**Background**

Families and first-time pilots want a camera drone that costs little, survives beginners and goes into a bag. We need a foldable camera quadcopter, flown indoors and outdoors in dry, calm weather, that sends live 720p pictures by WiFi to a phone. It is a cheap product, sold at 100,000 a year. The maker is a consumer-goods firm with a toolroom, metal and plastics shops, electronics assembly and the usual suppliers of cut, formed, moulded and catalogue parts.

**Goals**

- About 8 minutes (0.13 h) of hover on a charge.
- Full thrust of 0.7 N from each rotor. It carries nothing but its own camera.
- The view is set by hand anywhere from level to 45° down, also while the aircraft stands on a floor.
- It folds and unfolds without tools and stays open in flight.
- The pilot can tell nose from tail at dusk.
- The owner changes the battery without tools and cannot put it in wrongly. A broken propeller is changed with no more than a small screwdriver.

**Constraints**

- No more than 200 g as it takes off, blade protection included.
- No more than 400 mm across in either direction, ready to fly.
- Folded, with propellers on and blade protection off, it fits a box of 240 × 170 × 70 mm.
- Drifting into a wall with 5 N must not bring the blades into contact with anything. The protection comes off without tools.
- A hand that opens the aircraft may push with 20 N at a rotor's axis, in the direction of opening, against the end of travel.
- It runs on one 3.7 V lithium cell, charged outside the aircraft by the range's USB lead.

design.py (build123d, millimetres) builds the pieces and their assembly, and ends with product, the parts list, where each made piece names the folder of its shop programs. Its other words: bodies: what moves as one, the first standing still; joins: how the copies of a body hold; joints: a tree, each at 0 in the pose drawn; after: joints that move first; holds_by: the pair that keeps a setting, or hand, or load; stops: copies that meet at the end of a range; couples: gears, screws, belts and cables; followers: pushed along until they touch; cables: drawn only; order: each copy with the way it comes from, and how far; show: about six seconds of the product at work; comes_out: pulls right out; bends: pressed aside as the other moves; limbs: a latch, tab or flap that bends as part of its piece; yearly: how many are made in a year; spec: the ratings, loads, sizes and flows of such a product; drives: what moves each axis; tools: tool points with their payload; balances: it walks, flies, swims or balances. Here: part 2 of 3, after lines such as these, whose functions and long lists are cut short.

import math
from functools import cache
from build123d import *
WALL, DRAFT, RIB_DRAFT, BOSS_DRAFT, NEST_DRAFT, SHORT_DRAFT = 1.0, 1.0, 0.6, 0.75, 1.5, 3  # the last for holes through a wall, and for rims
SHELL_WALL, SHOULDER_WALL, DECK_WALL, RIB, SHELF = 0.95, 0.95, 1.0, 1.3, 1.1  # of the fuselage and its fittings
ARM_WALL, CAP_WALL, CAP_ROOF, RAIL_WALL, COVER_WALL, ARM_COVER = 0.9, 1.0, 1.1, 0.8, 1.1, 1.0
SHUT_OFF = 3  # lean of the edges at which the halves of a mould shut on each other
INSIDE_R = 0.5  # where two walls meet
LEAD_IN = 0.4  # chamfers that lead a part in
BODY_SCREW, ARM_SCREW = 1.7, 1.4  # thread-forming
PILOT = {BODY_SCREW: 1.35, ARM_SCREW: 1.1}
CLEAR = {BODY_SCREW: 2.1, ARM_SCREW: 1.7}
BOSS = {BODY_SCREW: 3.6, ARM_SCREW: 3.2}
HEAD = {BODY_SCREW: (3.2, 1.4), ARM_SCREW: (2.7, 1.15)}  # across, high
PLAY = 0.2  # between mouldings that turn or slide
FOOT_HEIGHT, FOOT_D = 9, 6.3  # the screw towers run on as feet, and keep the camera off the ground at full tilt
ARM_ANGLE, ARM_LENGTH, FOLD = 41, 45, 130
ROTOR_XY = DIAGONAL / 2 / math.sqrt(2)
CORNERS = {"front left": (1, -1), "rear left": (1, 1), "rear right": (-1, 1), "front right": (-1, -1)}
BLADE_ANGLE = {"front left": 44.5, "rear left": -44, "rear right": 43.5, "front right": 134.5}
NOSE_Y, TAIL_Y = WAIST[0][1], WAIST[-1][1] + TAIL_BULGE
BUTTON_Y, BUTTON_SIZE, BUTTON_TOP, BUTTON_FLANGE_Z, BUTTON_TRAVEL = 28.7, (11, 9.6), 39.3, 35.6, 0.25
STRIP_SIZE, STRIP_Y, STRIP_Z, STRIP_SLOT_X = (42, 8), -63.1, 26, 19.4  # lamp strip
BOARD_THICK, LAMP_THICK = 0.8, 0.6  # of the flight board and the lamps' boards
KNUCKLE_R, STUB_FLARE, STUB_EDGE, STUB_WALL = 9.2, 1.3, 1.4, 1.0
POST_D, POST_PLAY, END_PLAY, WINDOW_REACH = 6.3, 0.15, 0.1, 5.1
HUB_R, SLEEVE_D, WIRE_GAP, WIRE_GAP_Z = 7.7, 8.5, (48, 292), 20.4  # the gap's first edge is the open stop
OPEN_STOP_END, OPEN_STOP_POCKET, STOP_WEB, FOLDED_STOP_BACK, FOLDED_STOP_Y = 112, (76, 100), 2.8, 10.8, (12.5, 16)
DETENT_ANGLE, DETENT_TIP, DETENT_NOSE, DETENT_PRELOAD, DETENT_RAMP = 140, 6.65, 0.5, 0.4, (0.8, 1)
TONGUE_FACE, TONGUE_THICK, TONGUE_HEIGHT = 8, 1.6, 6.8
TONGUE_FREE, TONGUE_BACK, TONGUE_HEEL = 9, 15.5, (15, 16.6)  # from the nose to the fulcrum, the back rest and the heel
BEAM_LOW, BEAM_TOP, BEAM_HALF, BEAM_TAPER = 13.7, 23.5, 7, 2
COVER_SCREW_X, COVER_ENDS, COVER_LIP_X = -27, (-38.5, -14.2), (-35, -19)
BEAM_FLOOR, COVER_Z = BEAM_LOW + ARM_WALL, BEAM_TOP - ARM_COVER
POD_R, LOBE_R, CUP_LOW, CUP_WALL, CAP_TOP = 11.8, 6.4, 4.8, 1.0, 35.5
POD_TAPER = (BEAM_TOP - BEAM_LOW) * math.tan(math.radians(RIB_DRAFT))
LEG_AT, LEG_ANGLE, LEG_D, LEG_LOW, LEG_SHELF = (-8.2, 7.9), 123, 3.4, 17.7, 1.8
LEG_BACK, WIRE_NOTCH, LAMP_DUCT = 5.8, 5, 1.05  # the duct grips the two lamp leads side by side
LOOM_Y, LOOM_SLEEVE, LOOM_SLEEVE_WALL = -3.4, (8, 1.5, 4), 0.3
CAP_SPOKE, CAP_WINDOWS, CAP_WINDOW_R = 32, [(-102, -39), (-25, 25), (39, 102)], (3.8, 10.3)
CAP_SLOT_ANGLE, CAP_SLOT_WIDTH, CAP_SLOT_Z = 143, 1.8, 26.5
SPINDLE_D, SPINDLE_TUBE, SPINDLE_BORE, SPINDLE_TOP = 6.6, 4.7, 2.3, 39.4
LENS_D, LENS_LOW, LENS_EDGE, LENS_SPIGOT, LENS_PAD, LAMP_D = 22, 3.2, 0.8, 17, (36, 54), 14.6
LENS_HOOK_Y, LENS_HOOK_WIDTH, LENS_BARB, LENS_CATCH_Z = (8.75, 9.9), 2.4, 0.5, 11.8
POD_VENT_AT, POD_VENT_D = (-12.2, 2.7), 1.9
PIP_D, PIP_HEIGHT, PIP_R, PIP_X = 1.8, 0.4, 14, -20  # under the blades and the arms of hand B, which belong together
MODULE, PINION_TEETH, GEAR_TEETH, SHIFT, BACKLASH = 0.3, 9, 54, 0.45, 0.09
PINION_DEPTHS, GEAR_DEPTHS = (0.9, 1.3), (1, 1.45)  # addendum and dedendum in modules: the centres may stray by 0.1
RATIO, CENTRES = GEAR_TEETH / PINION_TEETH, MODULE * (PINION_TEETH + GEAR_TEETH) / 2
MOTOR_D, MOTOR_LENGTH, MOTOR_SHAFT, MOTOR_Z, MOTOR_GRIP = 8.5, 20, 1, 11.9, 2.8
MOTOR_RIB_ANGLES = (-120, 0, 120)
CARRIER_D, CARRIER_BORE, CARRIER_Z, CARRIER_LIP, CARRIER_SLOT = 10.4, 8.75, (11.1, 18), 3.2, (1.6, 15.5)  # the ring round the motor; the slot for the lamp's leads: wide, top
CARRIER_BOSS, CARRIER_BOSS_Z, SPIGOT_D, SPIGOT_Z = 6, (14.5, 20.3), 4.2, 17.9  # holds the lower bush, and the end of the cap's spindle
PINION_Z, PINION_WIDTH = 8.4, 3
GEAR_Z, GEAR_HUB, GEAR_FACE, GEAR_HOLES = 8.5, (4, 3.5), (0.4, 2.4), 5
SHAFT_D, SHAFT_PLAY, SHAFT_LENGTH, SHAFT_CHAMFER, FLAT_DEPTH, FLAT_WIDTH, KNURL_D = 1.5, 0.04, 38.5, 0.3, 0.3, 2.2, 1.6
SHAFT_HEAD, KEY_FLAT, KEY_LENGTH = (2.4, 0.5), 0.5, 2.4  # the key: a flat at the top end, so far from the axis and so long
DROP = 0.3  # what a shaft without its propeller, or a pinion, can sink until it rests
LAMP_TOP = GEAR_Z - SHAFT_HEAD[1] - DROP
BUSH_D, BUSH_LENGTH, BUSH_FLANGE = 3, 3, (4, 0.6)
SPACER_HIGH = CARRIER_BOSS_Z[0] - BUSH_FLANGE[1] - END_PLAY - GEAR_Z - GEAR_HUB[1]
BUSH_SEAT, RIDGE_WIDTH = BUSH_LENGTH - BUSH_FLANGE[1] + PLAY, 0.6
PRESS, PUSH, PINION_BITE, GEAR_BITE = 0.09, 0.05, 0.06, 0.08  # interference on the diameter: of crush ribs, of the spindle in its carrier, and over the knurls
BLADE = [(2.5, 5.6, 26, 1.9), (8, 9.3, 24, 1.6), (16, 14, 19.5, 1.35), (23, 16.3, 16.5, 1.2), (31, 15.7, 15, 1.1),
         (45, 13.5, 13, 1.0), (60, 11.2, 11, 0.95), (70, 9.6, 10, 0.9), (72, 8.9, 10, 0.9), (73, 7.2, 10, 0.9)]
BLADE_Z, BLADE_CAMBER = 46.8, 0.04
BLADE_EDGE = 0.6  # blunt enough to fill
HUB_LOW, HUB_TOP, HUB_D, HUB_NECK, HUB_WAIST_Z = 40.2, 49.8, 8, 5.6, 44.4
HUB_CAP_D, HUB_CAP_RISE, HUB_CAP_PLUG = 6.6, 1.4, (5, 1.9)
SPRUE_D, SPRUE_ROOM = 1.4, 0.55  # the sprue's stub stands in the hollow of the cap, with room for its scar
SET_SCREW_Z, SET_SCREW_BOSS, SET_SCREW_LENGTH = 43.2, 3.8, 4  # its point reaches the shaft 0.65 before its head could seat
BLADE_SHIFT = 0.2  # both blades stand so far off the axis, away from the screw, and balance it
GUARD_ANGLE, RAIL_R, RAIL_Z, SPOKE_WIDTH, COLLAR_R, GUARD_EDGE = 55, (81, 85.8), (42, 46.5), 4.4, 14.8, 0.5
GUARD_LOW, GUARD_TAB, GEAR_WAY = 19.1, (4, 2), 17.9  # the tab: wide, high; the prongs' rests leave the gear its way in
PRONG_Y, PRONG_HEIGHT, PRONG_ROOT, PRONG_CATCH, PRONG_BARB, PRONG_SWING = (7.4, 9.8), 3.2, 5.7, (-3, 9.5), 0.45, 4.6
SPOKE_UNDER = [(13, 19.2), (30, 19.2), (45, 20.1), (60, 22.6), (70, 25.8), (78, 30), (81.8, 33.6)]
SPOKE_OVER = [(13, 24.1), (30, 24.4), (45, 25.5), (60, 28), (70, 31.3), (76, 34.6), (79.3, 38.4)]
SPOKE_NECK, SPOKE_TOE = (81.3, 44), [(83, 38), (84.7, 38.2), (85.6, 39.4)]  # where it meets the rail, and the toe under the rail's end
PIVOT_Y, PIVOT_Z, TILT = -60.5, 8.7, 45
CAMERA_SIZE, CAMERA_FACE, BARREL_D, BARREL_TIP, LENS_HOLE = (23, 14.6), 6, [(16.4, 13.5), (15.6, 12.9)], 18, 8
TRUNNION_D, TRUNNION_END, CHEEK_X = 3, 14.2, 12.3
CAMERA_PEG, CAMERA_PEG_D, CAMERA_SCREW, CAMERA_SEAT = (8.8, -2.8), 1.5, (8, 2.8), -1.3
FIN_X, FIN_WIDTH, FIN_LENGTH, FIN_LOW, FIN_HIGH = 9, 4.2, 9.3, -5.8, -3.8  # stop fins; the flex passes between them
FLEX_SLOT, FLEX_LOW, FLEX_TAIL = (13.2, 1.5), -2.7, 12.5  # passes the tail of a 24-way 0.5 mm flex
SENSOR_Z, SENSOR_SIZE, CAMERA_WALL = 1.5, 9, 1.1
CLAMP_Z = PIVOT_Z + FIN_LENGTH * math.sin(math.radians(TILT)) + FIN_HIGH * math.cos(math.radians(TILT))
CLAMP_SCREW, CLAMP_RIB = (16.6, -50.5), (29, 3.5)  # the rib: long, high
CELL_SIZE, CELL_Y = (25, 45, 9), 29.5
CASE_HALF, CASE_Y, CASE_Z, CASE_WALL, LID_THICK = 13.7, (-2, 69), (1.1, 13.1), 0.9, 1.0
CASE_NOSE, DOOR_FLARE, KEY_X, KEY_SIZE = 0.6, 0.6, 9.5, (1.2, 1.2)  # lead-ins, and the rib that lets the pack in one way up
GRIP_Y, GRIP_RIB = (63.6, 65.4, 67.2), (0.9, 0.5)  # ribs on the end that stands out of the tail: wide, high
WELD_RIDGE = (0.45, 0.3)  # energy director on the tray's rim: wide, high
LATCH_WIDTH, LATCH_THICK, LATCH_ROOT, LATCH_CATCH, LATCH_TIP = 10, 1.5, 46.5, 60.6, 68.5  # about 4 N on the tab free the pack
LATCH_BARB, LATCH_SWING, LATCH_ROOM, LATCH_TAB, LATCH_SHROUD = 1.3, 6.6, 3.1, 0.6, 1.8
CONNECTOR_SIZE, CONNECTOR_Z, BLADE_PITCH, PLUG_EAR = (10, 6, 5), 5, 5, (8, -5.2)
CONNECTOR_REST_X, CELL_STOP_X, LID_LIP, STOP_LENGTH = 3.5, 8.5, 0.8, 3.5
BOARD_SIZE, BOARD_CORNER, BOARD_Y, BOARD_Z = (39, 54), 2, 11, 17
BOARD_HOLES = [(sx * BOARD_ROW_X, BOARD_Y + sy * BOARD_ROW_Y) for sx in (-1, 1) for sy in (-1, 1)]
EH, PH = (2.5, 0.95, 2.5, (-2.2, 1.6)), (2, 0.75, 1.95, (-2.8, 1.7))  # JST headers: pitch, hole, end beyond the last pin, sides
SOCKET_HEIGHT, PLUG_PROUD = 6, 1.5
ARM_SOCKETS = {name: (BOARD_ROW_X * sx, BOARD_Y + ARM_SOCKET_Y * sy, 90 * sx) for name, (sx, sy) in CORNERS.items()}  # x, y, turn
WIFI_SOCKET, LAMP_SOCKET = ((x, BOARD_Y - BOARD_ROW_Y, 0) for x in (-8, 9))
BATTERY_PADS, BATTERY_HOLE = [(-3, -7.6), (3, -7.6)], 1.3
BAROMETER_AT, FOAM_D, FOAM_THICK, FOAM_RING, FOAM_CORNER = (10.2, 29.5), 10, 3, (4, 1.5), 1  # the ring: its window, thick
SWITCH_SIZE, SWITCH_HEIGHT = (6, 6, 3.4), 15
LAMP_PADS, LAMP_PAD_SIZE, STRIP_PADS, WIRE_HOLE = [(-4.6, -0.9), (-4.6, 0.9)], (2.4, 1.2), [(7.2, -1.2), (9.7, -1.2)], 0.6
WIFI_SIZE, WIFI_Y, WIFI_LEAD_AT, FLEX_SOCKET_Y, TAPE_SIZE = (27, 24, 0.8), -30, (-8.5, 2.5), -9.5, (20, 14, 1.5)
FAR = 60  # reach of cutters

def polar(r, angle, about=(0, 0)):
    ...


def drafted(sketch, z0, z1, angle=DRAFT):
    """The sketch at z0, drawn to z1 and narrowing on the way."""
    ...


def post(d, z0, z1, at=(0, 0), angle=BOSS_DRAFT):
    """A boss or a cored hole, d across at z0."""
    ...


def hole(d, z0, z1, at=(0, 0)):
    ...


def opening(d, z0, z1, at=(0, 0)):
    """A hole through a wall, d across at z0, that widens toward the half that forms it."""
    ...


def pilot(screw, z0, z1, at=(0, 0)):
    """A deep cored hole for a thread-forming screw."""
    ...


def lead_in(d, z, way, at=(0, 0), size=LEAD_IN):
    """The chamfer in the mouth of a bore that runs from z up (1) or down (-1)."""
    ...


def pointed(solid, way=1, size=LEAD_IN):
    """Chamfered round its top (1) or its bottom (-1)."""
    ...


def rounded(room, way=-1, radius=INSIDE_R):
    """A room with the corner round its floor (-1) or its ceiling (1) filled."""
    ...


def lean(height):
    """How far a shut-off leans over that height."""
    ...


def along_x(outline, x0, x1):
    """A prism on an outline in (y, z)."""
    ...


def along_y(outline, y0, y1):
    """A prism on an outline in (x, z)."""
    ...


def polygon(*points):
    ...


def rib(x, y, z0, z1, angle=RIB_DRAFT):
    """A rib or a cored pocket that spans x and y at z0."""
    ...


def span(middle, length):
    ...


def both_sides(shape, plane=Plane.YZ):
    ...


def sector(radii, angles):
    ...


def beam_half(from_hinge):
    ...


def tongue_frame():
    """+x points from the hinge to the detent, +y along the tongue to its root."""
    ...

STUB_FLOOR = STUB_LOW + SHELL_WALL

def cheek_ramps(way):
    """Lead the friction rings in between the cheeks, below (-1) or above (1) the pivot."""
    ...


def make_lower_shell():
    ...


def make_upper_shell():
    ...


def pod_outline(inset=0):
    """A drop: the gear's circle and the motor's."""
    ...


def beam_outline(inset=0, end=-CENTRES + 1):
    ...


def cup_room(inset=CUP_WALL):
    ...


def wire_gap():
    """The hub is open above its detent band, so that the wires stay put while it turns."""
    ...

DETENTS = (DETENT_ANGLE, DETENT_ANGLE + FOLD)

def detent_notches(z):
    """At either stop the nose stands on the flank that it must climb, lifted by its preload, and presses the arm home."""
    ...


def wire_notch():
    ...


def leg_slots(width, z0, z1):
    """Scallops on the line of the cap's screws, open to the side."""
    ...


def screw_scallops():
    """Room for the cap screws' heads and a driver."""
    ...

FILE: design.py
def guard_sockets():
    """Windows for the guard's tab and prongs; the prongs' windows open out into a lead-in."""
    low, inner, outer, (x, y) = GUARD_LOW - PLAY / 2, PRONG_Y[0] - PLAY, PRONG_Y[1] + PLAY, PRONG_CATCH
    plan = polygon((x - 0.3, inner), (FAR, inner), (FAR, outer + 0.8), (PRONG_ROOT, outer + 0.8), (PRONG_ROOT - 1, outer), (0, outer), (0, y + 0.05), (x - 0.3, y + 0.05))
    return [rib((POD_R - 2, FAR), span(0, GUARD_TAB[0] + PLAY), low, low + GUARD_TAB[1] + PLAY, 0), *both_sides(drafted(plan, low, low + PRONG_HEIGHT + PLAY, 0), Plane.XZ)]


@cache
def make_arm_a():
    """Rear left and front right: it folds clockwise. Pod, beam and hub are all open above, so that the finished loom is laid in with its plug on."""
    hinge, motor, lobe_end = (-ARM_LENGTH, 0), (-CENTRES, 0), -CENTRES - LOBE_R
    with BuildPart() as cup:
        add(drafted(pod_outline(), BEAM_LOW, CUP_LOW, RIB_DRAFT))
        fillet(cup.faces().sort_by(Axis.Z)[0].edges(), WALL)
        add(drafted(pod_outline(), BEAM_LOW, BEAM_TOP, RIB_DRAFT))
    with BuildPart() as room:
        add(rounded(cup_room()))
        # Rests for the guard's prongs, ledges for the lens's hooks, and the wall that runs on behind the cap's legs
        ways = [post(GEAR_WAY, BEAM_TOP + 1, CUP_LOW - 1), post(CARRIER_D + 0.5, BEAM_TOP + 1, CUP_LOW - 1, motor, RIB_DRAFT)]
        rest = rib((PRONG_CATCH[0] - 0.15, -LENS_HOOK_WIDTH / 2 - PLAY), (PRONG_Y[0], POD_R), CUP_LOW, BEAM_TOP)
        add(both_sides(rest - ways, Plane.XZ), mode=Mode.SUBTRACT)
        add(both_sides(rib((PRONG_CATCH[0] + 0.5, LENS_HOOK_WIDTH / 2), (LENS_HOOK_Y[1] + 0.05, POD_R), CUP_LOW, LENS_CATCH_Z), Plane.XZ), mode=Mode.SUBTRACT)
        add(both_sides(post(LEG_BACK, CUP_LOW, BEAM_TOP, LEG_AT, RIB_DRAFT) - ways, Plane.XZ), mode=Mode.SUBTRACT)
        # Two ribs duct the lamp's leads under the pinion and up the wall; they also keep the pinion on and the carrier up
        for end, top in ((-LENS_SPIGOT / 2 - PLAY, PINION_Z - DROP), (-CENTRES - CARRIER_LIP + 0.4, CARRIER_Z[0] - END_PLAY)):
            add(both_sides(rib((lobe_end, end), (LAMP_DUCT / 2 - 0.02, LAMP_DUCT / 2 + WALL), CUP_LOW, top), Plane.XZ), mode=Mode.SUBTRACT)
    with BuildPart() as channel:
        add(rounded(drafted(beam_outline(ARM_WALL + POD_TAPER, COVER_ENDS[1]), BEAM_TOP + 0.1, BEAM_FLOOR, RIB_DRAFT)))
        # Webs of the hinge sleeve: the open stop, one along the beam, and one behind each detent notch
        webs = [(WIRE_GAP[0], (-STOP_WEB, 0.3), BEAM_TOP + 0.2), (0, span(0, WALL), LEG_LOW), *((angle, span(0, 2.2), WIRE_GAP_Z + 0.2) for angle in DETENTS)]
        add([Pos(*hinge) * Rot(0, 0, angle) * rib((0, KNUCKLE_R), across, BEAM_LOW, top) for angle, across, top in webs], mode=Mode.SUBTRACT)
    with BuildPart() as beam:
        add(drafted(beam_outline(), BEAM_LOW, BEAM_TOP, RIB_DRAFT))
        chamfer(beam.faces().sort_by(Axis.Z)[0].edges(), 0.3)
        add([channel.part, wire_gap(), rib(COVER_ENDS, span(0, FAR), COVER_Z, BEAM_TOP + 1, 0)], mode=Mode.SUBTRACT)
        add(post(SLEEVE_D + 0.1, BEAM_LOW + 0.3, BEAM_TOP, hinge))
        add([post(POST_D + POST_PLAY, BEAM_LOW, BEAM_TOP, hinge), lead_in(POST_D + POST_PLAY, BEAM_LOW, 1, hinge, 0.3)], mode=Mode.SUBTRACT)
        add([*detent_notches(BEAM_LOW - 0.1), opening(CLEAR[ARM_SCREW], BEAM_LOW, BEAM_FLOOR, (COVER_SCREW_X, 0))], mode=Mode.SUBTRACT)
    with BuildPart() as p:
        add([beam.part, cup.part])
        add(both_sides(post(LEG_D + 0.05, LEG_LOW - LEG_SHELF, LEG_LOW, LEG_AT, -NEST_DRAFT), Plane.XZ))
        add([room.part, wire_notch()], mode=Mode.SUBTRACT)
        add(leg_slots(LEG_D + 0.15, BEAM_TOP + 0.1, LEG_LOW) + screw_scallops(), mode=Mode.SUBTRACT)
        add(both_sides(post(CLEAR[ARM_SCREW], LEG_LOW - LEG_SHELF, LEG_LOW, LEG_AT, -NEST_DRAFT), Plane.XZ), mode=Mode.SUBTRACT)
        add(opening(LENS_SPIGOT, CUP_LOW, CUP_LOW + ARM_WALL + 0.1), mode=Mode.SUBTRACT)
        # Sockets for the guard, ways for the lens's hooks and vents under the motor
        add(guard_sockets(), mode=Mode.SUBTRACT)
        add(rib(span(0, LENS_HOOK_WIDTH + PLAY), span(0, 2 * LENS_HOOK_Y[1] + 0.1), LENS_LOW, CUP_LOW + ARM_WALL, 0), mode=Mode.SUBTRACT)
        add(both_sides(opening(POD_VENT_D - 0.1, CUP_LOW, CUP_LOW + ARM_WALL + INSIDE_R, POD_VENT_AT), Plane.XZ), mode=Mode.SUBTRACT)
    return p.part


@cache
def make_arm_b():
    """Front left and rear right: it folds anticlockwise."""
    with BuildPart() as p:
        add(make_arm_a().mirror(Plane.XZ))
        add(post(PIP_D, BEAM_LOW + 0.2, BEAM_LOW - PIP_HEIGHT, (PIP_X, 0), 15))
    return p.part


@cache
def make_arm_cover():
    """The back of the beam: it closes the wire channel, and is drawn down by a screw from below."""
    screw = (COVER_SCREW_X, 0)
    with BuildPart() as p:
        with BuildSketch(Plane.XY.offset(COVER_Z)):
            add(beam_outline(POD_TAPER))
            with Locations((sum(COVER_ENDS) / 2, 0)):
                Rectangle(COVER_ENDS[1] - COVER_ENDS[0] - 0.1, FAR, mode=Mode.INTERSECT)
            add(pod_outline(0.02), mode=Mode.SUBTRACT)
        extrude(amount=ARM_COVER)
        # Boss, and lips that find the channel
        add(post(BOSS[ARM_SCREW], COVER_Z + 0.2, BEAM_FLOOR, screw))
        add(post(PILOT[ARM_SCREW], BEAM_FLOOR, COVER_Z - 0.4, screw, RIB_DRAFT), mode=Mode.SUBTRACT)
        for x in COVER_LIP_X:
            side = beam_half(ARM_LENGTH + x + 1.5) - ARM_WALL - POD_TAPER - 0.05
            add(both_sides(pointed(rib(span(x, 3), (side - WALL, side), COVER_Z + 0.2, COVER_Z - WALL), -1, 0.3), Plane.XZ))
    return p.part


@cache
def make_detent_tongue():
    """An acetal leaf whose nose clicks into the hub's notches, with a ramp at each end of the nose; it is drawn unbent and sits 0.4 bent."""
    half, (run, rise) = TONGUE_HEIGHT / 2, DETENT_RAMP
    with BuildSketch() as plan:
        with Locations((TONGUE_FACE, -WALL)):
            Rectangle(TONGUE_THICK, TONGUE_HEEL[1] + WALL, align=Align.MIN)
        with Locations((TONGUE_FACE, TONGUE_HEEL[0])):
            Rectangle(2 * TONGUE_THICK, TONGUE_HEEL[1] - TONGUE_HEEL[0], align=Align.MIN)
        SlotCenterPoint((TONGUE_FACE, 0), (DETENT_TIP + DETENT_NOSE, 0), 2 * DETENT_NOSE)
    with BuildPart() as p:
        add(drafted(plan.sketch, 0, half, RIB_DRAFT))
        add(along_y([(DETENT_TIP - run, half - 2 * rise), (DETENT_TIP + run, half), (DETENT_TIP - run, half)], -WALL, WALL), mode=Mode.SUBTRACT)
        mirror(about=Plane.XY)
    return p.part


def ridged_bore(d, z0, z1):
    """Wider than its bush, with four pointed ribs: their tips crush, and the boss isn't strained."""
    tip = (d - PRESS) / 2
    crush_rib = drafted(polygon((tip, 0), (tip + 0.3, -0.45), (tip + 0.3, 0.45)), z0, z1, 0)
    return hole(d + 0.15, z0, z1) - [Rot(0, 0, turn) * crush_rib for turn in range(0, 360, 90)]


def cap_slots():
    slot = rib((LOBE_R - 1.9, LOBE_R + 1), span(0, CAP_SLOT_WIDTH + lean(CAP_TOP - CAP_SLOT_Z)), CAP_TOP + 0.1, CAP_SLOT_Z, SHUT_OFF)
    return both_sides(Pos(-CENTRES, 0) * Rot(0, 0, CAP_SLOT_ANGLE) * slot, Plane.XZ)


@cache
def make_pod_cap():
    """It holds the upper bush in its spindle, the gear carrier on the spindle's end, and the motor's tail."""
    motor, under, top = (-CENTRES, 0), CAP_TOP - CAP_ROOF, MOTOR_Z + MOTOR_LENGTH
    with BuildPart() as p:
        add(drafted(pod_outline(POD_TAPER), BEAM_TOP, CAP_TOP, RIB_DRAFT))
        fillet(p.faces().sort_by(Axis.Z)[-1].edges(), 0.7)
        add(drafted(pod_outline(POD_TAPER + CAP_WALL), BEAM_TOP, under, RIB_DRAFT), mode=Mode.SUBTRACT)
        add([drafted(sector(CAP_WINDOW_R, angles), under - 0.1, CAP_TOP, 0) for angles in CAP_WINDOWS], mode=Mode.SUBTRACT)
        add(cap_slots(), mode=Mode.SUBTRACT)
        add([post(SPINDLE_TUBE, under + 0.5, CARRIER_BOSS_Z[1] + PLAY, angle=RIB_DRAFT), post(SPINDLE_D, under + 0.5, SPINDLE_TOP, angle=3)])
        add(pointed(hole(SPIGOT_D, CARRIER_BOSS_Z[1] + PLAY, SPIGOT_Z), -1, 0.3))
        add(both_sides(Rot(0, 0, CAP_SPOKE) * rib((2, POD_R - 0.7), span(0, WALL), under + 0.5, CAP_SLOT_Z + 4), Plane.XZ))
        add(both_sides(post(LEG_D, BEAM_TOP, CAP_TOP - 0.6, LEG_AT, DRAFT), Plane.XZ))
        add(both_sides(pointed(post(LEG_D, BEAM_TOP, LEG_LOW, LEG_AT, DRAFT), -1, 0.3), Plane.XZ))
        add(both_sides(post(LEG_D + 0.3, under + 0.2, BEAM_TOP, LEG_AT) & drafted(pod_outline(POD_TAPER + CAP_WALL / 2), BEAM_TOP, CAP_TOP, RIB_DRAFT), Plane.XZ))
        # Three crush ribs steady the motor's tail and leave a cooling gap; the bush's seat and screw holes
        for angle in MOTOR_RIB_ANGLES:
            add(Pos(*motor) * Rot(0, 0, angle) * rib((3, LOBE_R - 0.6 if angle else CENTRES - 1.8), span(0, 1.1), under + 0.5, CAP_SLOT_Z))
        add([hole(MOTOR_D - PRESS, top - MOTOR_GRIP, top, motor), post(MOTOR_D + 0.6, CAP_SLOT_Z - 0.1, top - MOTOR_GRIP, motor, 7)], mode=Mode.SUBTRACT)
        add(ridged_bore(BUSH_D, SPINDLE_TOP - BUSH_SEAT, SPINDLE_TOP) + lead_in(BUSH_D, SPINDLE_TOP, -1, size=0.3), mode=Mode.SUBTRACT)
        add([post(SPINDLE_BORE, z, (SPIGOT_Z + SPINDLE_TOP) / 2) for z in (SPIGOT_Z, SPINDLE_TOP)], mode=Mode.SUBTRACT)
        add(both_sides(hole(PILOT[ARM_SCREW], LEG_LOW, LEG_LOW + 5, LEG_AT), Plane.XZ), mode=Mode.SUBTRACT)
    return p.part


def carrier_slot():
    return rib((-CENTRES - CARRIER_D, -CENTRES), span(0, CARRIER_SLOT[0]), CARRIER_Z[0] - 0.1, CARRIER_SLOT[1])


@cache
def make_gear_carrier():
    """One moulding sets the gears' centres: it grips the motor's shaft end on three ribs, and has the lower bush beside it."""
    motor, (low, top) = (-CENTRES, 0), CARRIER_Z
    with BuildPart() as bore:
        add(post(CARRIER_BORE, top, MOTOR_Z, motor, RIB_DRAFT))
        add([Pos(*motor) * Rot(0, 0, angle) * rib((0, CARRIER_D), span(0, WALL), low, top + 1) for angle in MOTOR_RIB_ANGLES], mode=Mode.SUBTRACT)
        add([hole(MOTOR_D - PRESS, MOTOR_Z, MOTOR_Z + MOTOR_GRIP, motor), post(CARRIER_BORE - 0.1, top, MOTOR_Z + MOTOR_GRIP, motor, 2.2), lead_in(CARRIER_BORE - 0.2, top, -1, motor)])
    with BuildPart() as p:
        add(post(CARRIER_D, top, low, motor, RIB_DRAFT))
        # The lip that the motor stands on runs round the far half only, clear of the gear
        add([opening(2 * CARRIER_LIP, MOTOR_Z, low, motor), rib((-CENTRES - 0.5, 0), span(0, FAR), low, MOTOR_Z, 0), carrier_slot()], mode=Mode.SUBTRACT)
        add([post(CARRIER_BOSS, top, z) for z in CARRIER_BOSS_Z])
        add(rib((-CENTRES + 3, -1.5), span(0, 3.6), top, CARRIER_BOSS_Z[0]))
        add(bore.part, mode=Mode.SUBTRACT)
        add(ridged_bore(BUSH_D, CARRIER_BOSS_Z[0], CARRIER_BOSS_Z[0] + BUSH_SEAT) + lead_in(BUSH_D, CARRIER_BOSS_Z[0], 1, size=0.3), mode=Mode.SUBTRACT)
        add([hole(SPIGOT_D - PUSH, SPIGOT_Z, CARRIER_BOSS_Z[1]), lead_in(SPIGOT_D, CARRIER_BOSS_Z[1], -1, size=0.3), hole(SPINDLE_BORE, low, top)], mode=Mode.SUBTRACT)
    return p.part


def lens_notches():
    return [opening(HEAD[ARM_SCREW][0] + 0.6, LENS_LOW - 0.1, CUP_LOW + 0.1, (LEG_AT[0], way * LEG_AT[1])) for way in (-1, 1)]


@cache
def make_pod_lens():
    """The lamp's window. Four pads centre it in the pod and carry the lamp board, on which the rotor shaft rests while its propeller is off."""
    (inner, outer), ledge, floor = LENS_HOOK_Y, LENS_CATCH_Z + 0.15, LENS_LOW + WALL
    hook = [(inner, floor - 0.3), (outer, floor - 0.3), (outer, ledge), (outer + LENS_BARB, ledge), (outer + LENS_BARB, ledge + 0.4), (outer - 0.1, ledge + 1.5), (inner + 0.1, ledge + 1.5)]
    pad = drafted(sector((LAMP_D / 2 - 0.7, (LENS_SPIGOT - END_PLAY) / 2), LENS_PAD), floor - 0.3, LAMP_TOP)
    with BuildPart() as p:
        with BuildSketch(Plane.XZ) as section:
            Polygon((0, LENS_LOW), (LENS_D / 2 + 0.04, LENS_LOW), (LENS_D / 2 - 0.04, CUP_LOW), (outer - 0.1, CUP_LOW), (outer - 0.5, floor), (0, floor), align=None)
            fillet(section.vertices().sort_by(Axis.X)[-1], LENS_EDGE)
        revolve(axis=Axis.Z)
        # Pads, two hooks that are freed from above once the cap is off, and notches that let a driver reach the cap's screws
        add([Rot(0, 0, turn) * pad for turn in range(0, 360, 90)])
        add([hole(LAMP_D + 0.1, LAMP_TOP - LAMP_THICK, LAMP_TOP), lead_in(LAMP_D + 0.1, LAMP_TOP, -1, size=0.3)], mode=Mode.SUBTRACT)
        add(both_sides(along_x(hook, *span(0, 2 * LENS_HOOK_WIDTH)) & rib(span(0, LENS_HOOK_WIDTH), (0, POD_R), LENS_LOW, BEAM_TOP), Plane.XZ))
        add(lens_notches(), mode=Mode.SUBTRACT)
    return p.part


# ---------------------------------------------------------------- rotor drive
def teeth_outline(teeth, shift, depths, phase=0):
    """Involute teeth of 20 degrees, one of them on +x."""
    involute = lambda a: math.tan(a) - a
    alpha, pitch = math.radians(20), MODULE * teeth / 2
    base, tip, root = pitch * math.cos(alpha), pitch + MODULE * (depths[0] + shift), pitch - MODULE * (depths[1] - shift)
    thick = MODULE * (math.pi / 2 + 2 * shift * math.tan(alpha)) - (BACKLASH if teeth == GEAR_TEETH else 0)
    half = lambda r: math.degrees(thick / 2 / pitch + involute(alpha) - involute(math.acos(min(base / r, 1))))
    foot = max(base, root + 0.1)
    flank = [root, foot, (foot + tip) / 2, tip]
    edges, step = [], 360 / teeth
    for k in range(teeth):
        a = phase + k * step
        rise, fall = ([polar(r, a + way * half(r)) for r in flank] for way in (-1, 1))
        edges += [Edge.make_line(*rise[:2]), Edge.make_three_point_arc(*rise[1:]), Edge.make_line(rise[3], fall[3]), Edge.make_three_point_arc(*fall[:0:-1]),
                  Edge.make_line(fall[1], fall[0]), Edge.make_line(fall[0], polar(root, a + step - half(root)))]
    return Face(Wire(edges))


@cache
def make_spur_gear():
    rim = MODULE * GEAR_TEETH / 2 - 1.5
    with BuildPart() as p:
        extrude(Pos(0, 0, GEAR_FACE[0]) * teeth_outline(GEAR_TEETH, -SHIFT, GEAR_DEPTHS, 180 / GEAR_TEETH), GEAR_FACE[1] - GEAR_FACE[0], dir=(0, 0, 1))
        add([hole(2 * rim, z, z + way * 0.5) for z, way in zip(GEAR_FACE, (1, -1))], mode=Mode.SUBTRACT)
        add(hole(GEAR_HUB[0], 0, GEAR_HUB[1]))
        with PolarLocations((rim + GEAR_HUB[0] / 2) / 2, GEAR_HOLES):
            add(opening(3, *GEAR_FACE), mode=Mode.SUBTRACT)
        Cylinder((KNURL_D - GEAR_BITE) / 2, FAR, mode=Mode.SUBTRACT)
        add(lead_in(KNURL_D - GEAR_BITE, 0, 1, size=0.3), mode=Mode.SUBTRACT)
    return p.part


@cache
def make_pinion():
    """Pressed on until it is flush with the shaft's end."""
    with BuildPart() as p:
        extrude(teeth_outline(PINION_TEETH, SHIFT, PINION_DEPTHS), PINION_WIDTH, dir=(0, 0, 1))
        Cylinder((MOTOR_SHAFT - PINION_BITE) / 2, FAR, mode=Mode.SUBTRACT)
        add(lead_in(MOTOR_SHAFT - PINION_BITE, PINION_WIDTH, -1, size=0.2), mode=Mode.SUBTRACT)
    return p.part


def key_flat(z, play=0):
    """What the flat takes off the shaft's top end, which lies at z."""
    return rib(span(0, 2 * SHAFT_D), (-SHAFT_D, -KEY_FLAT - play), z - KEY_LENGTH + 5 * play, z + 1, 0)


@cache
def make_rotor_shaft():
    """The gear is pressed over its knurl onto its head. Hardened, and ground where it runs; a flat at the top drives the propeller and finds the notch for its screw."""
    with BuildPart() as p:
        add([hole(SHAFT_HEAD[0], -SHAFT_HEAD[1], 0), hole(KNURL_D, 0, GEAR_HUB[1]), hole(SHAFT_D - SHAFT_PLAY, GEAR_HUB[1], SHAFT_LENGTH)])
        chamfer(p.edges().filter_by(GeomType.CIRCLE).sort_by(Axis.Z)[-1], SHAFT_CHAMFER)
        with Locations((0, SHAFT_D / 2 - FLAT_DEPTH, SET_SCREW_Z - GEAR_Z)):
            Box(2 * SHAFT_D, SHAFT_D, FLAT_WIDTH, align=(Align.CENTER, Align.MIN, Align.CENTER), mode=Mode.SUBTRACT)
        add(key_flat(SHAFT_LENGTH), mode=Mode.SUBTRACT)
    return p.part


@cache
def make_shaft_spacer():
    """Carries the thrust from the gear into the lower bush."""
    with BuildPart() as p:
        add([post(GEAR_HUB[0], SPACER_HIGH / 2, end, angle=SHORT_DRAFT) for end in (0, SPACER_HIGH)])
        Cylinder(SHAFT_D / 2 + 0.05, FAR, mode=Mode.SUBTRACT)
        add(lead_in(SHAFT_D + 0.1, 0, 1, size=0.3), mode=Mode.SUBTRACT)
    return p.part

# ---------------------------------------------------------------- propellers and guards
def camber_line(r, chord, pitch, lift=0.0, swell=0.0):
    """Trailing edge, middle and leading edge of the blade at radius r."""
    y, z = chord / 2 * math.cos(math.radians(pitch)), chord / 2 * math.sin(math.radians(pitch))
    return [(r, -y, BLADE_Z - z + lift), (r, 0, BLADE_Z + BLADE_CAMBER * chord + lift + swell), (r, y, BLADE_Z + z + lift)]


def blade_section(r, chord, pitch, thick):
    """Its blunt edges have draft to both sides of the camber line."""
    under, over = (camber_line(r, chord - 0.1, pitch, way * BLADE_EDGE / 2, way * (thick - BLADE_EDGE) / 2) for way in (-1, 1))
    trailing, _, leading = camber_line(r, chord, pitch)
    curves = (under, [under[2], leading, over[2]], over[::-1], [over[0], trailing, under[0]])
    return Wire([Edge.make_spline(points, parameters=[0, 1, 2]) for points in curves])


BLADE_PLACES = [Pos(0, -BLADE_SHIFT) * Rot(0, 0, turn) for turn in (0, 180)]


def set_screw_hole(d, y0, y1):
    return Pos(0, 0, SET_SCREW_Z) * Rot(-90, 0, 0) * hole(d, y0, y1)


@cache
def make_propeller_a():
    """Turns anticlockwise, seen from above."""
    with BuildPart() as p:
        with BuildSketch(Plane.XZ) as section:
            Polygon((0, HUB_LOW), (HUB_NECK / 2, HUB_LOW), (HUB_D / 2, HUB_WAIST_Z), (HUB_D / 2, HUB_TOP), (0, HUB_TOP), align=None)
            fillet(section.vertices().group_by(Axis.X)[-1].sort_by(Axis.Y)[-1], 0.6)
        revolve(axis=Axis.Z)
        blade = Solid.make_loft([blade_section(*row) for row in BLADE])
        add([place * blade for place in BLADE_PLACES])
        # Boss and hole for the set screw, bore with its flat, seat of the cap
        add(set_screw_hole(BOSS[ARM_SCREW] - 0.2, 0, SET_SCREW_BOSS))
        add(set_screw_hole(PILOT[ARM_SCREW], 0, SET_SCREW_BOSS), mode=Mode.SUBTRACT)
        add(hole(SHAFT_D, HUB_LOW, GEAR_Z + SHAFT_LENGTH) - key_flat(GEAR_Z + SHAFT_LENGTH, SHAFT_PLAY / 2), mode=Mode.SUBTRACT)
        add([lead_in(SHAFT_D, HUB_LOW, 1), hole(HUB_CAP_PLUG[0], HUB_TOP, seat := HUB_TOP - HUB_CAP_PLUG[1] - 0.1)], mode=Mode.SUBTRACT)
        add(post(SPRUE_D, seat, HUB_TOP, angle=NEST_DRAFT))
    return p.part


@cache
def make_propeller_b():
    """Turns clockwise, seen from above."""
    with BuildPart() as p:
        add(make_propeller_a().mirror(Plane.YZ))
        add([place * post(PIP_D + 0.3, BLADE_Z + 0.5, BLADE_Z - 0.3 - PIP_HEIGHT, (PIP_R, 0), 15) for place in BLADE_PLACES])
    return p.part


@cache
def make_hub_cap():
    plug, deep = (HUB_CAP_PLUG[0] + PRESS) / 2, HUB_CAP_PLUG[1]
    with BuildPart() as p:
        with BuildSketch(Plane.XZ):
            with BuildLine():
                dome = RadiusArc((HUB_CAP_D / 2, 0.3), (WALL, HUB_CAP_RISE), -3)
                Polyline(dome @ 1, (0, HUB_CAP_RISE), (0, SPRUE_ROOM), (SPRUE_D / 2, SPRUE_ROOM), (plug - WALL, 0.1), (plug - WALL, -deep),
                         (plug - 0.3, -deep), (plug, 0.3 - deep), (plug, 0), (HUB_CAP_D / 2, 0), dome @ 0)
            make_face()
        revolve(axis=Axis.Z)
        # The plug grips with four crush ridges
        ridges = [Rot(0, 0, turn) * rib(span(0, 2 * HUB_CAP_D), span(0, RIDGE_WIDTH), -deep, 0, 0) for turn in (0, 90)]
        add(hole(HUB_CAP_D, -deep, 0) - hole(HUB_CAP_PLUG[0] - 0.1, -deep, 0) - ridges, mode=Mode.SUBTRACT)
    return p.part


def spoke():
    """A solid bar, as a bump on the rail twists it; its upper edges are bevelled."""
    with BuildPart() as p:
        with BuildSketch(Plane.XZ):
            with BuildLine():
                Spline(*SPOKE_UNDER)
                Spline(*SPOKE_OVER, SPOKE_NECK)
                Line(SPOKE_UNDER[0], SPOKE_OVER[0])
                Polyline(SPOKE_UNDER[-1], *SPOKE_TOE, (SPOKE_TOE[-1][0] - 0.1, RAIL_Z[1] - 0.8), (SPOKE_NECK[0] + 0.6, RAIL_Z[1] - 0.8), SPOKE_NECK)
            make_face()
        extrude(amount=SPOKE_WIDTH, both=True)
        add(rib((0, RAIL_R[1] + 2), span(0, SPOKE_WIDTH), GUARD_LOW - 0.1, RAIL_Z[1]), mode=Mode.INTERSECT)
        chamfer(p.faces().sort_by_distance((SPOKE_OVER[2][0], 0, SPOKE_OVER[2][1]))[0].edges().sort_by(SortBy.LENGTH)[-2:], GUARD_EDGE)
    return p.part


def prong_outline():
    """It goes in over a 30 degree ramp and comes out over one of 45."""
    (inner, outer), (x, y) = PRONG_Y, PRONG_CATCH
    return polygon((POD_R - 1.8, inner), (PRONG_ROOT + 2.3, outer), (PRONG_ROOT, outer), (x, y), (x - PRONG_BARB, y + PRONG_BARB), (x - 0.7, y + PRONG_BARB),
                   (x - 1.8, y - 0.2), (x - 1.8, y - 1.2), (x, y - 1.3))


@cache
def make_guard():
    reach = GUARD_ANGLE + math.degrees((SPOKE_WIDTH / 2 + 0.3) / RAIL_R[0])
    with BuildPart() as p:
        add(drafted(sector(RAIL_R, (-reach, reach)), *RAIL_Z))
        chamfer(p.faces().sort_by(Axis.Z)[-1].edges(), GUARD_EDGE)
        add(both_sides(Rot(0, 0, GUARD_ANGLE) * spoke(), Plane.XZ))
        with BuildSketch(mode=Mode.PRIVATE) as collar:
            add(sector((POD_R, COLLAR_R), (-GUARD_ANGLE - 13, GUARD_ANGLE + 13)))
            with Locations(Rot(0, 0, GUARD_ANGLE), Rot(0, 0, -GUARD_ANGLE)):
                with Locations((COLLAR_R + 1, 0)):
                    Rectangle(6, SPOKE_WIDTH + 0.2)
            fillet(collar.vertices().filter_by(lambda v: abs(math.hypot(v.X, v.Y) - COLLAR_R) < 0.01 and abs(math.degrees(math.atan2(v.Y, v.X))) < GUARD_ANGLE), 3.5)
        add(drafted(collar.sketch, GUARD_LOW, SPOKE_OVER[0][1] + 0.1))
        # The rail is a channel, open below; a tab and two barbed prongs clip into the pod
        add(drafted(sector((RAIL_R[0] + RAIL_WALL, RAIL_R[1] - RAIL_WALL), (2.2 - GUARD_ANGLE, GUARD_ANGLE - 2.2)), RAIL_Z[0], RAIL_Z[1] - RAIL_WALL), mode=Mode.SUBTRACT)
        add(rib((POD_R - CUP_WALL - 0.5, POD_R + 0.5), span(0, GUARD_TAB[0]), GUARD_LOW, GUARD_LOW + GUARD_TAB[1]))
        add(both_sides(drafted(prong_outline(), GUARD_LOW, GUARD_LOW + PRONG_HEIGHT, RIB_DRAFT), Plane.XZ))
    return p.part


# ---------------------------------------------------------------- camera
def camera_outline(inset=0):
    with BuildSketch() as plan:
        RectangleRounded(CAMERA_SIZE[0] - 2 * inset, CAMERA_SIZE[1] - 2 * inset, 1.8 - inset)
    return plan.sketch


def trunnions(d, x0=CAMERA_SIZE[0] / 2 - WALL):
    return both_sides(Rot(0, 90, 0) * hole(d, x0, TRUNNION_END))


def barrel(wall=0):
    """The oval snout round the lens."""
    levels = (CAMERA_FACE - 1.3 * wall, BARREL_TIP - wall)
    return Solid.make_loft([Wire([Edge.make_ellipse(w / 2 - wall, h / 2 - wall, Plane.XY.offset(z))]) for (w, h), z in zip(BARREL_D, levels)], ruled=True)


@cache
def make_camera_front():
    with BuildPart() as p:
        add(drafted(camera_outline(), 0, CAMERA_FACE))
        fillet(p.faces().sort_by(Axis.Z)[-1].edges(), 0.4)
        add(barrel())
        fillet(p.faces().sort_by(Axis.Z)[-1].edges(), 0.9)
        add([drafted(camera_outline(CAMERA_WALL), 0, CAMERA_FACE - CAMERA_WALL), barrel(CAMERA_WALL)], mode=Mode.SUBTRACT)
        add(hole(LENS_HOLE, 0, BARREL_TIP), mode=Mode.SUBTRACT)
        # Trunnions, sockets for the back's pegs and bosses for its screws
        add(trunnions(TRUNNION_D))
        add([s for at in (CAMERA_PEG, CAMERA_SCREW) for s in both_sides(post(BOSS[ARM_SCREW] + 0.6, CAMERA_FACE - 0.5, 0, at, DRAFT))])
        add(both_sides(hole(CAMERA_PEG_D + 0.1, 0, 2.5, CAMERA_PEG)) + both_sides(pilot(ARM_SCREW, 0, CAMERA_FACE - 1.6, CAMERA_SCREW)), mode=Mode.SUBTRACT)
    return p.part


def drum(inset=0):
    with BuildPart() as p:
        Cylinder(CAMERA_SIZE[1] / 2 - inset, FAR, rotation=(0, 90, 0))
        add(rib(span(0, CAMERA_SIZE[0] - 2 * inset), span(0, FAR), 0, -CAMERA_SIZE[1], DRAFT), mode=Mode.INTERSECT)
    return p.part


def camera_wells(more=0):
    return both_sides(post(HEAD[ARM_SCREW][0] + 0.5 + more, -CAMERA_SIZE[1] / 2, CAMERA_SEAT + more, CAMERA_SCREW, DRAFT))


def flex_slot():
    return rib(span(0, FLEX_SLOT[0]), span(FLEX_LOW, FLEX_SLOT[1]), -CAMERA_SIZE[1] / 2, -3.5, 0)


@cache
def make_camera_back():
    """A half drum about the pivot."""
    back = -CAMERA_SIZE[1] / 2
    with BuildPart() as room:
        add(drum(WALL))
        add(both_sides(post(BOSS[ARM_SCREW] + 0.6, back, 0, CAMERA_PEG, DRAFT)) + both_sides(post(HEAD[ARM_SCREW][0] + 3, back, 0, CAMERA_SCREW, DRAFT)), mode=Mode.SUBTRACT)
    with BuildPart() as p:
        add(drum())
        add(room.part, mode=Mode.SUBTRACT)
        add(both_sides(hole(CAMERA_PEG_D, -0.5, 2, CAMERA_PEG)))
        add(camera_wells() + both_sides(hole(CLEAR[ARM_SCREW], back, 0, CAMERA_SCREW)), mode=Mode.SUBTRACT)
        add(both_sides(rib((SENSOR_SIZE / 2 - 1.4, SENSOR_SIZE / 2 + 1.3), span(-0.5, 1.3), back + 0.6, SENSOR_Z + 1.5)))
        add(rib(span(0, SENSOR_SIZE + 0.1), span(0, SENSOR_SIZE), SENSOR_Z, CAMERA_FACE, 0), mode=Mode.SUBTRACT)
        add(both_sides(rib(span(FIN_X, FIN_WIDTH), (FIN_LOW, FIN_HIGH), -4, -FIN_LENGTH, 0) - drum(WALL / 2)))
        add(trunnions(TRUNNION_D + 0.1, CAMERA_SIZE[0] / 2 - WALL - 0.2) + [flex_slot()], mode=Mode.SUBTRACT)
    return p.part


@cache
def make_camera_clamp():
    """Closes the saddles over the trunnions; its bar stops the fins at full tilt."""
    bar = (PIVOT_Y + CAMERA_SIZE[1] / 2 + 0.5, CLAMP_SCREW[1] + 2.2)
    with BuildPart() as p:
        with BuildSketch(Plane.XY.offset(CLAMP_Z)) as plan:
            Polygon((0, bar[0]), (CHEEK_X - 0.05, bar[0]), (CHEEK_X - 0.05, PIVOT_Y - 2.9), (CHEEK_X + 2.2, PIVOT_Y - 2.9), (CLAMP_SCREW[0] + 2.2, CLAMP_SCREW[1] - 1),
                    (CLAMP_SCREW[0] + 2.2, bar[1]), (0, bar[1]), align=None)
            with Locations(CLAMP_SCREW):
                Circle(CLEAR[ARM_SCREW] / 2, mode=Mode.SUBTRACT)
            mirror(about=Plane.YZ)
        extrude(amount=SHELF)
        add(rib(span(0, CLAMP_RIB[0]), span(CLAMP_SCREW[1] - 0.5, RIB), CLAMP_Z + SHELF, CLAMP_Z + SHELF + CLAMP_RIB[1]))
        add(both_sides(rib((CHEEK_X - 0.05, CHEEK_X + 1.3), (PIVOT_Y - 2.9, PIVOT_Y + 4), CLAMP_Z, PIVOT_Z)))
        add([Pos(0, PIVOT_Y, PIVOT_Z) * Rot(0, 90, 0) * hole(TRUNNION_D + PLAY, -TRUNNION_END, TRUNNION_END), *cheek_ramps(1)], mode=Mode.SUBTRACT)
    return p.part


# ---------------------------------------------------------------- battery
CASE_RIM = CASE_Z[1] - LID_THICK


def case_outline(inset=0):
    with BuildSketch() as plan:
        with Locations((0, sum(CASE_Y) / 2)):
            RectangleRounded(2 * (CASE_HALF - inset), CASE_Y[1] - CASE_Y[0] - 2 * inset, 1.5 - inset)
    return plan.sketch


def case_notches():
    """For the socket in front, and behind as the stop under the latch."""
    return [rib(span(0, CONNECTOR_SIZE[0] + 0.1), span(CASE_Y[0], 2.4), CONNECTOR_Z - CONNECTOR_SIZE[2] / 2, CASE_RIM + 0.1, -SHUT_OFF),
            rib(span(0, LATCH_WIDTH + 0.9), span(CASE_Y[1], 2.4), CASE_RIM - LATCH_ROOM, CASE_RIM + 0.1, -SHUT_OFF)]


@cache
def make_battery_tray():
    """Its ribbed end stands out of the tail, for finger and thumb. The energy directors are drawn as moulded; they melt into the lid."""
    floor, socket_low = CASE_Z[0] + CASE_WALL, CONNECTOR_Z - CONNECTOR_SIZE[2] / 2
    ridge_x, (wide, high) = CASE_HALF - CASE_WALL / 2, WELD_RIDGE
    with BuildPart() as p:
        add(drafted(case_outline(), CASE_RIM, CASE_Z[0], RIB_DRAFT))
        chamfer(p.faces().sort_by(Axis.Z)[0].edges(), CASE_NOSE)
        add([rib(span(0, 2 * (CASE_HALF + GRIP_RIB[1])), span(y, GRIP_RIB[0] + 0.15), CASE_RIM, CASE_Z[0] - GRIP_RIB[1]) for y in GRIP_Y])
        add(rounded(drafted(case_outline(CASE_WALL), CASE_RIM, floor, RIB_DRAFT), radius=CASE_WALL / 2), mode=Mode.SUBTRACT)
        add(case_notches(), mode=Mode.SUBTRACT)
        add([rib(span(x, 3), span(CELL_Y + way * (CELL_SIZE[1] / 2 + 0.7), WALL), floor - 0.3, 6) for x in (-CELL_STOP_X, CELL_STOP_X) for way in (-1, 1)])
        add(rib(span(0, SHELF), span(CASE_Y[0] + CONNECTOR_SIZE[1] + 1.25, 2.4), floor - 0.3, CONNECTOR_Z))
        add([rib(span(x, WALL), (CASE_Y[0] + 0.5, CASE_Y[0] + CONNECTOR_SIZE[1]), floor - 0.3, socket_low) for x in (-CONNECTOR_REST_X, CONNECTOR_REST_X)])
        add(both_sides(along_y([(ridge_x - wide / 2, CASE_RIM), (ridge_x + wide / 2, CASE_RIM), (ridge_x, CASE_RIM + high)], CASE_Y[0] + 2, CASE_Y[1] - 2)))
    return p.part


@cache
def make_battery_lid():
    """With the key, and the latch: a tongue whose barb catches inside the tail, and a tab that lies between two shrouds."""
    top, under, slot = CASE_Z[1], CASE_Z[1] - LATCH_THICK, LATCH_WIDTH / 2 + 1
    with BuildPart() as p:
        add(drafted(case_outline(), CASE_RIM, top, 0))
        add(along_x([(CASE_Y[0], top - LEAD_IN), (CASE_Y[0] + LEAD_IN, top), (CASE_Y[0], top)], -FAR, FAR), mode=Mode.SUBTRACT)
        add(both_sides(rib(span(CASE_HALF - CASE_WALL - 0.55, CASE_WALL), (CASE_Y[0] + 2, CASE_Y[1] - 2), CASE_RIM, CASE_RIM - LID_LIP)))
        add([rib(span(x, 4), span(y, CASE_WALL), CASE_RIM, CASE_RIM - LID_LIP) for x in (-CELL_STOP_X, CELL_STOP_X) for y in (CASE_Y[0] + CASE_WALL + 0.55, CASE_Y[1] - CASE_WALL - 0.55)])
        add(rib(span(0, CONNECTOR_SIZE[0]), (CASE_Y[0] + 0.1, CASE_Y[0] + 0.1 + SHELF), CASE_RIM, CONNECTOR_Z + CONNECTOR_SIZE[2] / 2))
        add(along_x([(CASE_Y[0] + 1.5, top), (CASE_Y[0] + 3, top + KEY_SIZE[1]), (TAIL_Y, top + KEY_SIZE[1]), (TAIL_Y, top)], *span(KEY_X, KEY_SIZE[0])))
        add(both_sides(rib((slot + 0.1, slot + 0.1 + SHELF), (TAIL_Y + 0.3, LATCH_TIP), top, top + LATCH_SHROUD)))
        add(rib(span(0, 2 * (CASE_HALF - CASE_WALL - 0.5)), (LATCH_ROOT - 6, LATCH_ROOT), CASE_RIM, under, 0))
        add(rib(span(0, 2 * slot), (LATCH_ROOT, CASE_Y[1] + 1), under, top, 0), mode=Mode.SUBTRACT)
        with BuildSketch(Plane.YZ):
            Polygon((LATCH_ROOT, under), (LATCH_TIP, under), (LATCH_TIP, top + LATCH_TAB), (LATCH_TIP - 2.5, top + LATCH_TAB), (LATCH_TIP - 3.5, top), (LATCH_CATCH, top),
                    (LATCH_CATCH, top + LATCH_BARB), (LATCH_CATCH - 0.5, top + LATCH_BARB), (LATCH_CATCH - 3.5, top), (LATCH_ROOT, top), align=None)
        extrude(amount=LATCH_WIDTH / 2, both=True)
    return p.part


# ---------------------------------------------------------------- boards and foam
def pins(family, count, x=0, y=0, turn=0):
    return [polar(family[0] * (k - (count - 1) / 2), turn, (x, y)) for k in range(count)]


SOCKETS = [*((EH, 4, *at) for at in ARM_SOCKETS.values()), (PH, 4, *WIFI_SOCKET), (EH, 2, *LAMP_SOCKET)]


@cache
def make_flight_board():
    with BuildPart() as p:
        with BuildSketch():
            with Locations((0, BOARD_Y)):
                RectangleRounded(*BOARD_SIZE, BOARD_CORNER)
            with Locations(*BOARD_HOLES):
                Circle(CLEAR[ARM_SCREW] / 2, mode=Mode.SUBTRACT)
            for socket in SOCKETS:
                with Locations(*pins(*socket)):
                    Circle(socket[0][1] / 2, mode=Mode.SUBTRACT)
            with Locations(*BATTERY_PADS):
                Circle(BATTERY_HOLE / 2, mode=Mode.SUBTRACT)
        extrude(amount=BOARD_THICK)
    return p.part


@cache
def make_lamp_strip():
    with BuildPart() as p:
        with BuildSketch():
            RectangleRounded(*STRIP_SIZE, 0.5)
            with Locations(*STRIP_PADS):
                Circle(WIRE_HOLE / 2, mode=Mode.SUBTRACT)
        extrude(amount=LAMP_THICK)
    return p.part


@cache
def make_pod_lamp():
    with BuildPart() as p:
        with BuildSketch():
            Circle(LAMP_D / 2)
        extrude(amount=LAMP_THICK)
    return p.part


@cache
def make_barometer_ring():
    """Double-sided foam tape round the sensor, taller than it is: no glue comes near its port."""
    with BuildPart() as p:
        with BuildSketch():
            Circle(FOAM_D / 2)
            Circle(FOAM_RING[0] / 2, mode=Mode.SUBTRACT)
        extrude(amount=FOAM_RING[1])
    return p.part


@cache
def make_barometer_foam():
    """Open-cell and bare; it lies on the ring, and lets air through but no gusts or light."""
    with BuildPart() as p:
        with BuildSketch():
            Circle(FOAM_D / 2)
        extrude(amount=FOAM_THICK)
    return p.part


@cache
def make_foam_tape():
    with BuildPart() as p:
        with BuildSketch():
            RectangleRounded(*TAPE_SIZE[:2], FOAM_CORNER)
        extrude(amount=TAPE_SIZE[2])
    return p.part


# ---------------------------------------------------------------- bought parts
ON_FLOOR = (Align.CENTER, Align.CENTER, Align.MIN)


@cache
def make_screw(d, length):
    across, high = HEAD[d]
    with BuildPart() as p:
        with BuildSketch(Plane.XZ):
            with BuildLine():
                crown = Spline((across / 2, 0.5 * high), (0.45 * across, 0.8 * high), (0.33 * across, high))
                Polyline(crown @ 1, (0, high), (0, -length), (0.15, -length), (d / 2, 0.8 * d - length), (d / 2, 0), (across / 2, 0), crown @ 0)
            make_face()
        revolve(axis=Axis.Z)
        with Locations(*(Pos(0, 0, high) * Rot(0, 0, a) for a in (0, 90))):
            Box(0.55 * across, 0.14 * across, high, mode=Mode.SUBTRACT)
    return p.part


@cache
def make_motor_can():
    """8520 coreless motor; the shaft leaves at z = 0, the leads at the top."""
    with BuildPart() as p:
        Cylinder(MOTOR_D / 2, MOTOR_LENGTH, align=ON_FLOOR)
        chamfer(p.edges().filter_by(GeomType.CIRCLE), 0.3)
        Cylinder(MOTOR_SHAFT / 2 + 0.02, MOTOR_LENGTH - 4, align=ON_FLOOR, mode=Mode.SUBTRACT)
    return p.part


@cache
def make_motor_shaft():
    with BuildPart() as p:
        add(hole(MOTOR_SHAFT, PINION_Z - MOTOR_Z, MOTOR_LENGTH - 4.05))
    return p.part


@cache
def make_bush():
    """Oil-filled flanged bush 1.5 x 3 x 3; the flange stands on z = 0."""
    with BuildPart() as p:
        add([hole(BUSH_FLANGE[0], 0, BUSH_FLANGE[1]), hole(BUSH_D, 0, BUSH_FLANGE[1] - BUSH_LENGTH)])
        chamfer(p.edges().filter_by(GeomType.CIRCLE).sort_by(Axis.Z)[0], 0.3)
        Cylinder(SHAFT_D / 2, FAR, mode=Mode.SUBTRACT)
    return p.part


@cache
def make_friction_ring():
    with BuildPart() as p:
        Torus(TRUNNION_D / 2 + 0.5, 0.5)
    return p.part


@cache
def make_loom_sleeve():
    """Shrunk flat onto an arm's four cores and stuck to the beam's floor, so that the hinge doesn't pull at the solder."""
    length, wide, high = LOOM_SLEEVE
    with BuildPart() as p:
        with BuildSketch(Plane.YZ):
            with Locations((0, high / 2)):
                RectangleRounded(wide, high, 0.4)
                RectangleRounded(wide - 2 * LOOM_SLEEVE_WALL, high - 2 * LOOM_SLEEVE_WALL, 0.2, mode=Mode.SUBTRACT)
        extrude(amount=length / 2, both=True)
    return p.part


@cache
def make_camera_module():
    """Sensor board, holder and lens barrel."""
    with BuildPart() as p:
        add(rib(span(0, SENSOR_SIZE), span(0, SENSOR_SIZE), SENSOR_Z, CAMERA_FACE - CAMERA_WALL, 0))
        add([hole(LENS_HOLE + 1.2, CAMERA_FACE, BARREL_TIP - CAMERA_WALL), hole(LENS_HOLE - 1, SENSOR_Z, CAMERA_FACE)])
    return p.part


@cache
def make_lens_glass():
    with BuildPart() as p:
        with BuildSketch(Plane.XZ):
            with BuildLine():
                dome = RadiusArc((LENS_HOLE / 2 - 0.1, BARREL_TIP - 0.7), (0, BARREL_TIP), -11.2)
                Polyline(dome @ 1, (0, BARREL_TIP - CAMERA_WALL), (LENS_HOLE / 2 - 0.1, BARREL_TIP - CAMERA_WALL), dome @ 0)
            make_face()
        revolve(axis=Axis.Z)
    return p.part


@cache
def make_wifi_module():
    """Board with its video chip, shielded radio, flex socket and lead socket."""
    with BuildPart() as p:
        Box(*WIFI_SIZE, align=ON_FLOOR)
        for x, y, size in ((-5, -3.5, (9, 7, 1)), (7, 1, (9, 11, 1.6)), (0, FLEX_SOCKET_Y, (FLEX_TAIL + 3, 3.5, 1.2)), (*WIFI_LEAD_AT, (8, 3.5, 3.2))):
            with Locations((x, y, WIFI_SIZE[2])):
                Box(*size, align=ON_FLOOR)
    return p.part


@cache
def make_cell():
    with BuildPart() as p:
        Box(*CELL_SIZE, align=ON_FLOOR)
        fillet(p.edges().filter_by(Axis.Y), 2)
    return p.part


def connector_blades(play=0):
    """Pointed blades; with play, the slots for them, which flare at the mouth."""
    half, tip = 0.3 + play / 2, 4.5 + play
    side = [(half + 0.7, -0.5), (half + 0.7, 0), (half, 0.9), (half, tip)] if play else [(half, -0.5), (half, tip - 0.8), (0.1, tip)]
    plan = polygon(*((BLADE_PITCH / 2 + x, y) for x, y in side), *((BLADE_PITCH / 2 - x, y) for x, y in side[::-1]))
    return both_sides(drafted(plan, -1.4 - 8 * play, 1.4 + 8 * play, 0))


@cache
def make_battery_socket():
    """Its mouth is at y = 0; the flange lies inside the case's wall."""
    with BuildPart() as p:
        Box(*CONNECTOR_SIZE, align=(Align.CENTER, Align.MIN, Align.CENTER))
        with Locations((0, CASE_WALL + 0.65)):
            Box(CONNECTOR_SIZE[0] + 2.4, 1, CONNECTOR_SIZE[2])
        add(connector_blades(0.04), mode=Mode.SUBTRACT)
    return p.part


@cache
def make_battery_plug():
    ear = (PLUG_EAR[0], PLUG_EAR[1] - CASE_Y[0])
    with BuildPart() as p:
        Box(*CONNECTOR_SIZE, align=(Align.CENTER, Align.MAX, Align.CENTER))
        add([*connector_blades(), rib(span(0, 2 * ear[0] + 4), span(ear[1], 4), 0.5, 0.5 + SHELF, 0)])
        add(both_sides(hole(CLEAR[ARM_SCREW], 0, 2, ear)), mode=Mode.SUBTRACT)
    return p.part


@cache
def make_socket(family, count):
    """JST header; it stands on the board at z = 0. The slot in its wall keys the plug."""
    pitch, pin_hole, end, (front, back) = family
    length = pitch * (count - 1) + 2 * end
    with BuildPart() as p:
        add(rib(span(0, length), (front, back), 0, SOCKET_HEIGHT, 0))
        add([rib(span(0, length - 1.2), (front + 0.5, back - 0.5), 1.5, SOCKET_HEIGHT, 0), rib(span(0, 2), (front, 0), 1.5, SOCKET_HEIGHT, 0)], mode=Mode.SUBTRACT)
        add([hole(pin_hole - 0.15, 0.5, -BOARD_THICK - 1.2, at) for at in pins(family, count)])
    return p.part


@cache
def make_plug(family, count):
    pitch, _, end, (front, back) = family
    length = pitch * (count - 1) + 2 * end
    with BuildPart() as p:
        add([rib(span(0, length - 1.24), (front + 0.48, back - 0.48), 1.5, SOCKET_HEIGHT, 0), rib(span(0, 1.96), (front, 0), 1.5, SOCKET_HEIGHT, 0)])
        add(rib(span(0, length - 0.5), (front, back), SOCKET_HEIGHT, SOCKET_HEIGHT + PLUG_PROUD, 0))
    return p.part


@cache
def make_switch_body():
    with BuildPart() as p:
        Box(*SWITCH_SIZE, align=ON_FLOOR)
        add(hole(3.56, SWITCH_SIZE[2], 1.5 - BUTTON_TRAVEL), mode=Mode.SUBTRACT)
    return p.part


@cache
def make_switch_plunger():
    with BuildPart() as p:
        add(hole(3.5, 1.5, SWITCH_HEIGHT))
    return p.part


# ---------------------------------------------------------------- places
def heading(corner):
    sx, sy = CORNERS[corner]
    return (ARM_ANGLE if sx > 0 else 180 - ARM_ANGLE) * sy


def hand(corner):
    """1 where the arm is of kind A and its propeller turns anticlockwise."""
    return math.prod(CORNERS[corner])


BODY = Pos(0, 0, FOOT_HEIGHT)
POD = {c: BODY * Pos(sx * ROTOR_XY, sy * ROTOR_XY) * Rot(0, 0, heading(c)) for c, (sx, sy) in CORNERS.items()}
HINGE = {c: POD[c] * Pos(-ARM_LENGTH, 0) for c in CORNERS}
ROTOR = {c: POD[c] * Rot(0, 0, BLADE_ANGLE[c] - heading(c)) for c in CORNERS}
MOTOR = {c: POD[c] * Pos(-CENTRES, 0) for c in CORNERS}
KIND_A, KIND_B = ([c for c in CORNERS if hand(c) == h] for h in (1, -1))
CAMERA = BODY * Pos(0, PIVOT_Y, PIVOT_Z) * Rot(90, 0, 0)
STRIP = BODY * Pos(0, STRIP_Y, STRIP_Z) * Rot(90, 0, 0)
UPSIDE_DOWN = Rot(180, 0, 0)
BOARD_TOP = BOARD_Z + BOARD_THICK
WIFI_Z = SHELL_WALL + TAPE_SIZE[2]
CELL_Z = CASE_Z[0] + CASE_WALL


def on_board(x, y, turn=0):
    return BODY * Pos(x, y, BOARD_TOP) * Rot(0, 0, turn)


def tongue_place(corner):
    flip = Rot(0, 0, 0) if hand(corner) > 0 else UPSIDE_DOWN
    return HINGE[corner] * Pos(0, 0, STUB_FLOOR + 0.02 + TONGUE_HEIGHT / 2) * flip * tongue_frame()


if __name__ == "__main__":
    assembly = Compound(children=[
        BODY * make_lower_shell(),  # Lower shell-1
        BODY * make_upper_shell(),  # Upper shell-1
